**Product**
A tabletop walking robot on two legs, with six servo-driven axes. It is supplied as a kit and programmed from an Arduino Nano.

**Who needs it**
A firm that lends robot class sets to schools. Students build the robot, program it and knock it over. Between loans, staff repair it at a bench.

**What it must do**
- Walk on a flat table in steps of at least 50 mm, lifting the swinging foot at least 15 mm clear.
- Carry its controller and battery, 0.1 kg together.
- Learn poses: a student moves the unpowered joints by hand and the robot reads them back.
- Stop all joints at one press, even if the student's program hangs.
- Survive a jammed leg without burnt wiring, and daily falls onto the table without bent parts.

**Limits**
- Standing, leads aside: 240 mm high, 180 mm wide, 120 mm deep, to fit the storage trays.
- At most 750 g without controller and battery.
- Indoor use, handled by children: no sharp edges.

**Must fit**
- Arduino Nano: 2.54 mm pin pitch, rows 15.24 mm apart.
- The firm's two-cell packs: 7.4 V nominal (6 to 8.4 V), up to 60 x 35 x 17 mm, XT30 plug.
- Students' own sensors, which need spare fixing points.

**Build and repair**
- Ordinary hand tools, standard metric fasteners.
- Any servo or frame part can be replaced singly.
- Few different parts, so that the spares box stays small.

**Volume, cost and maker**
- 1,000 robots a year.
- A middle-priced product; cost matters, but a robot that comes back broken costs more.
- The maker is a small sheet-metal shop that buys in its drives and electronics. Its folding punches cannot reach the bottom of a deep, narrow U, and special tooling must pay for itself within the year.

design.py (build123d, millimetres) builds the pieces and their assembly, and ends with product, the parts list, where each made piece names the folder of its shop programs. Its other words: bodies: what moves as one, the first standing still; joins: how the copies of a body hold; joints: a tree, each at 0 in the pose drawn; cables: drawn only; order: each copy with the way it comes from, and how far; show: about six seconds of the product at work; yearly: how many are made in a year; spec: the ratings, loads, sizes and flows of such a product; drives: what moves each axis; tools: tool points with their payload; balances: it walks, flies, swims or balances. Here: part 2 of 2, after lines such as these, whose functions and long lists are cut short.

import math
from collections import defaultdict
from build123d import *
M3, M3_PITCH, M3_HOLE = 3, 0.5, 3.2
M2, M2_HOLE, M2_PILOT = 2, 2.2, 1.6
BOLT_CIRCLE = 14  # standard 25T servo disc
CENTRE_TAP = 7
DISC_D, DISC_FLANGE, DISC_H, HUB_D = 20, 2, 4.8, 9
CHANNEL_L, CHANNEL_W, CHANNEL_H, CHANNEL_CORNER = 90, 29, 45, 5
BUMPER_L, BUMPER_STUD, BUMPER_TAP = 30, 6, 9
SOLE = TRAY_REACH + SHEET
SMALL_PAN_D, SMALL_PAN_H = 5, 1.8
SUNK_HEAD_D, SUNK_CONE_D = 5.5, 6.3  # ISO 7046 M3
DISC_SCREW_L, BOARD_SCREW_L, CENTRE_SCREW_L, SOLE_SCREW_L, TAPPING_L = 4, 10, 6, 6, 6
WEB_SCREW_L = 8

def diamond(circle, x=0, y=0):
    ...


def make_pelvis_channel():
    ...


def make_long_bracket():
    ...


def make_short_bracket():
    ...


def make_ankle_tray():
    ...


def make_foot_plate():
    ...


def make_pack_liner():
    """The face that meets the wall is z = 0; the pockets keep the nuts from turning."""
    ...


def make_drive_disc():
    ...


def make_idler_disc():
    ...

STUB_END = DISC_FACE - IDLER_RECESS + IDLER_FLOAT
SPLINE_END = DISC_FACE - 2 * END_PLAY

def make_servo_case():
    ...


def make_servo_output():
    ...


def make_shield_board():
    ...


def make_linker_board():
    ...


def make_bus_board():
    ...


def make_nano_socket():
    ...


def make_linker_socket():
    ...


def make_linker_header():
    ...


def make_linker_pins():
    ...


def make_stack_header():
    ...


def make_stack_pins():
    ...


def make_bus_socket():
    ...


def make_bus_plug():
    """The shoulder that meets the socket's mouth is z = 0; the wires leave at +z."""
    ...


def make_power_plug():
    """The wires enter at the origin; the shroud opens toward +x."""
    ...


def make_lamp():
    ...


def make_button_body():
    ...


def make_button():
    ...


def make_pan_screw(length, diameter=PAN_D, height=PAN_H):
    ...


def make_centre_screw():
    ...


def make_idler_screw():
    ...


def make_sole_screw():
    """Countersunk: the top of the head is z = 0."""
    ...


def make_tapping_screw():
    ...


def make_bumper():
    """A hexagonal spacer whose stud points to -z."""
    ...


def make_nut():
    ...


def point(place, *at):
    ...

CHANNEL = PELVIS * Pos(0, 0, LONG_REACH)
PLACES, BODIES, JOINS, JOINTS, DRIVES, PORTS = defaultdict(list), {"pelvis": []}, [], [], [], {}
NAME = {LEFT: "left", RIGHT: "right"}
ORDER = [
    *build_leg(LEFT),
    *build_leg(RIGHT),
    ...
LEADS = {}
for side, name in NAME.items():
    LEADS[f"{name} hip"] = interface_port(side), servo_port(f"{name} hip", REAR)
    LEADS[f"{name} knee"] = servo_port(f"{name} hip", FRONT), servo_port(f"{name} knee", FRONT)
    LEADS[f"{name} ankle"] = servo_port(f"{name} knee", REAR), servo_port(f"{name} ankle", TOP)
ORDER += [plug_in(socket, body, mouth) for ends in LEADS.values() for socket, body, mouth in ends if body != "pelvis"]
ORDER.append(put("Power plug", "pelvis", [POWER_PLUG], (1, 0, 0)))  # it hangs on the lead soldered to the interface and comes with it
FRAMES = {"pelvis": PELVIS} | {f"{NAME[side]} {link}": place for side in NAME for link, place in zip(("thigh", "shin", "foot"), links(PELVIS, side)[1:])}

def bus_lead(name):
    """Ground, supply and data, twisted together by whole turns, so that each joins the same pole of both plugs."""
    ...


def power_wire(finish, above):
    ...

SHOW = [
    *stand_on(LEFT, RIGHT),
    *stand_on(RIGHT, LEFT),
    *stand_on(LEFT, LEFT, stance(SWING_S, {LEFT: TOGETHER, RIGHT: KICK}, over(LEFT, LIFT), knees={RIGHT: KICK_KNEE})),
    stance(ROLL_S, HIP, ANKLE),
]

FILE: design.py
if __name__ == "__main__":
    def placed(piece, shape):
        return [place * shape for place in PLACES[piece]]

    assembly = Compound(children=[
        *placed("Pelvis channel", make_pelvis_channel()),  # Pelvis channel
        *placed("Long bracket", make_long_bracket()),  # Long bracket
        *placed("Short bracket", make_short_bracket()),  # Short bracket
        *placed("Ankle tray", make_ankle_tray()),  # Ankle tray
        *placed("Foot plate", make_foot_plate()),  # Foot plate
        *placed("Pack liner", make_pack_liner()),  # Pack liner
        *placed("Servo case", make_servo_case()),  # Servo case
        *placed("Servo output", make_servo_output()),  # Servo output
        *placed("Drive disc", make_drive_disc()),  # Drive disc
        *placed("Idler disc", make_idler_disc()),  # Idler disc
        *placed("Shield board", make_shield_board()),  # Shield board
        *placed("Linker board", make_linker_board()),  # Linker board
        *placed("Bus board", make_bus_board()),  # Bus board
        *placed("Nano socket", make_nano_socket()),  # Nano socket
        *placed("Linker socket", make_linker_socket()),  # Linker socket
        *placed("Linker header", make_linker_header()),  # Linker header
        *placed("Linker pins", make_linker_pins()),  # Linker pins
        *placed("Stack header", make_stack_header()),  # Stack header
        *placed("Stack pins", make_stack_pins()),  # Stack pins
        *placed("Bus socket", make_bus_socket()),  # Bus socket
        *placed("Bus plug", make_bus_plug()),  # Bus plug
        *placed("Power plug", make_power_plug()),  # Power plug
        *placed("Lamp", make_lamp()),  # Lamp
        *placed("Button body", make_button_body()),  # Button body
        *placed("Button", make_button()),  # Button
        *placed("Disc screw", make_pan_screw(DISC_SCREW_L, SMALL_PAN_D, SMALL_PAN_H)),  # Disc screw
        *placed("Web screw", make_pan_screw(WEB_SCREW_L)),  # Web screw
        *placed("Board screw", make_pan_screw(BOARD_SCREW_L)),  # Board screw
        *placed("Centre screw", make_centre_screw()),  # Centre screw
        *placed("Idler screw", make_idler_screw()),  # Idler screw
        *placed("Sole screw", make_sole_screw()),  # Sole screw
        *placed("Tapping screw", make_tapping_screw()),  # Tapping screw
        *placed("Bumper", make_bumper()),  # Bumper
        *placed("Nut", make_nut()),  # Nut
    ])


def thread(male, d, pitch, start, end, x=0, y=0):
    return {"male": male, "d": d, "pitch": pitch, "from": [x, y, start], "to": [x, y, end]}


def made(folder, material, finish):
    return {"folder": folder, "material": material, "finish": finish}


def bought(name, material, finish, grams, **more):
    return {"bought": name, "material": material, "finish": finish, "grams": grams, **more}


SHEET_ALLOY, DISC_ALLOY, SATIN, PLATED = "aluminium 5052-H32", "aluminium 6061-T6", "anodised aluminium", "nickel"
SERVO = "serial bus servo SCS15, double shaft, 7.4 V, 1.5 A stall, 1.62 N m, 65 rpm, 275:1 metal gears, two ball bearings, potentiometer, 215 deg"
HEADER, STACKER = "pin strip, 5 ways at 2.54 mm, pins 6 mm long, 3 A", "board stacker, 3 round pins of 1 mm at 2.54 mm, 6 mm spacer, 10 A"
SWITCH = "push button switch 6 x 6 mm for surface mounting, 1.6 N, 12 V 50 mA"
DISC_THREADS = [thread(False, M3, M3_PITCH, 0, DISC_FLANGE, x, y) for x, y in diamond(BOLT_CIRCLE)]

product = {
    "name": "6-DOF walker",
    "yearly": 1000,
    "pieces": {
        "Pelvis channel": made("pelvis_channel", SHEET_ALLOY, SATIN),
        "Long bracket": made("long_bracket", SHEET_ALLOY, SATIN),
        "Short bracket": made("short_bracket", SHEET_ALLOY, SATIN),
        "Ankle tray": made("ankle_tray", SHEET_ALLOY, SATIN),
        "Foot plate": made("foot_plate", SHEET_ALLOY, SATIN),
        "Pack liner": made("pack_liner", "acetal (POM)", "black plastic"),
        "Shield board": made("shield_board", "FR4", "green"),
        "Linker board": made("linker_board", "FR4", "green"),
        "Bus board": made("bus_board", "FR4", "green"),
        # 56 g a servo with its two discs
        "Servo case": bought(SERVO, "PA6-GF30", "black plastic", 51, threads=[thread(False, M3, M3_PITCH, -STUB_END, CENTRE_TAP - STUB_END)]),
        "Servo output": bought(SERVO, "steel", "steel", 1.5, threads=[thread(False, M3, M3_PITCH, SPLINE_END, SPLINE_END - CENTRE_TAP)]),
        "Drive disc": bought("25T disc horn, 20 mm, four M3 on 14 mm, as supplied with the SCS15", DISC_ALLOY, SATIN, 1.7, threads=DISC_THREADS),
        "Idler disc": bought("idler disc horn, 20 mm, four M3 on 14 mm, as supplied with the SCS15", DISC_ALLOY, SATIN, 1.6, threads=DISC_THREADS),
        "Nano socket": bought("socket strip 2 x 16 ways at 2.54 mm, 8.5 mm high, 3 A", "PBT-GF30", "black plastic", 1.4),
        "Linker socket": bought("socket strip 2 x 5 ways at 2.54 mm, 8.5 mm high, 3 A", "PBT-GF30", "black plastic", 0.4),
        "Linker header": bought(HEADER, "PBT-GF30", "black plastic", 0.1),
        "Linker pins": bought(HEADER, "brass", "gold", 0.2),
        "Stack header": bought(STACKER, "PBT-GF30", "black plastic", 0.1),
        "Stack pins": bought(STACKER, "brass", "tin", 0.1),
        "Bus socket": bought("board connector Molex 5268-03, right angle, 3 poles, 2.5 mm pitch, 3 A", "PA6", "white plastic", 0.3),
        "Bus plug": bought("cable plug Molex 5264-03 of a bus lead, keyed, 3 poles, 2.5 mm pitch, 3 A", "PA6", "white plastic", 0.3),
        "Power plug": bought("battery plug of the power lead, XT30 male in a black shroud, keyed, 2 poles, 15 A", "PA6", "black plastic", 1.3),
        "Lamp": bought("red lamp, light-emitting diode 3 mm, leads clipped", "epoxy", "red plastic", 0.1),
        "Button body": bought(SWITCH, "PA6", "steel", 0.25),
        "Button": bought(SWITCH, "acetal (POM)", "black plastic", 0.03),
        "Disc screw": bought("small pan head screw M3x4, cross recess", "steel", PLATED, 0.45, threads=[thread(True, M3, M3_PITCH, 0, -DISC_SCREW_L)]),
        "Web screw": {"bought": f"ISO7045 M3x{WEB_SCREW_L}", "finish": PLATED},
        "Board screw": {"bought": f"ISO7045 M3x{BOARD_SCREW_L}", "finish": PLATED},
        "Centre screw": bought("DIN 967 M3x6 pan head screw with collar, cross recess", "steel", PLATED, 0.8, threads=[thread(True, M3, M3_PITCH, 0, -CENTRE_SCREW_L)]),
        "Idler screw": bought("wafer head screw M3x6, head 7 x 1, cross recess", "steel", PLATED, 0.55, threads=[thread(True, M3, M3_PITCH, 0, -CENTRE_SCREW_L)]),
        "Sole screw": bought("ISO 7046 countersunk screw M3x6, cross recess", "steel", PLATED, 0.4, threads=[thread(True, M3, M3_PITCH, -(SUNK_CONE_D - M3) / 2, -SOLE_SCREW_L)]),
        "Tapping screw": bought("JIS B 1115 pan head tapping screw 2x6, cross recess", "steel", PLATED, 0.2, threads=[thread(True, M2, -0.6, 0, -TAPPING_L)]),
        "Bumper": bought("hexagonal spacer M3x30 with 6 mm stud, 5.5 mm across flats", "steel", PLATED, 6,
                         threads=[thread(True, M3, M3_PITCH, 0, -BUMPER_STUD), thread(False, M3, M3_PITCH, BUMPER_L, BUMPER_L - BUMPER_TAP)]),
        "Nut": {"bought": "ISO4032 M3", "finish": PLATED},
    },
    "bodies": BODIES,
    "joins": JOINS,
    "joints": JOINTS,
    "drives": DRIVES,
    "balances": True,
    "order": ORDER,
    # Battery rail: 7.4 V (6 to 8.4) from the user's two-cell pack or mains adapter of 4 A or more; 9 A if all six servos stall.
    #   Keyed power plug (15 A), red and black wire (11 A), then the linker board's 10 A fuse against a short.
    # Servo rail: from that fuse through the linker's MOSFET switch (35 A) and the stack pins (10 A) to the bus board, then one three-wire lead to each leg.
    #   A leg draws about 0.5 A walking, 1.5 A at rated torque and 4.5 A at stall. Each has a resettable fuse that holds 1.5 A and trips at 3 A,
    #   the lasting rating of its plugs and wires: a jammed leg is shut off within a second or two.
    # Logic branch: battery volts, 60 mA, behind a resettable fuse of 0.35 A. It feeds the linker's 5 V regulator for the 74HC126 and, through the linker pins,
    #   the user's Nano, whose own 5 V feeds both lamps (D4, D2) and the pull-ups of both buttons (A2, A3).
    # Motors and encoders: each servo has its own bridge (1.5 A at stall) and potentiometer, and answers on the data wire at 1 Mbit/s.
    #   Left hip 5, knee 3, ankle 1 and right hip 6, knee 4, ankle 2, each reached by the lead of its name from the one above it.
    # Stop: button 1 grounds the line that holds the MOSFET switch on, and cuts all six drives whatever the Nano does; so does an interface that leaves its socket.
    #   A latch on the linker board keeps the switch open until the power plug is pulled out and pushed in again.
    #   The servos then wake without torque, ready to be taught, until they are sent a new goal. No brake, fan or other sensor.
    "cables": [*(wire for name in LEADS for wire in bus_lead(name)), power_wire("red plastic", -1), power_wire("black plastic", 1)],
    "tools": [
        # The user's controller and battery, an estimate; the kit has no strap, and the user ties the pack in through the holes of the walls
        {"on": "Pelvis channel-1", "at": point(CHANNEL, 0, 0, CHANNEL_H / 2), "payload_kg": 0.1},
        *({"on": f"Foot plate-{k}", "at": point(FRAMES[f"{name} foot"], 0, 0, -SOLE), "payload_kg": 0} for k, name in enumerate(NAME.values(), 1)),  # the soles
    ],
    "spec": {"grams": 700, "volts": 7.4},
    "show": SHOW,
}
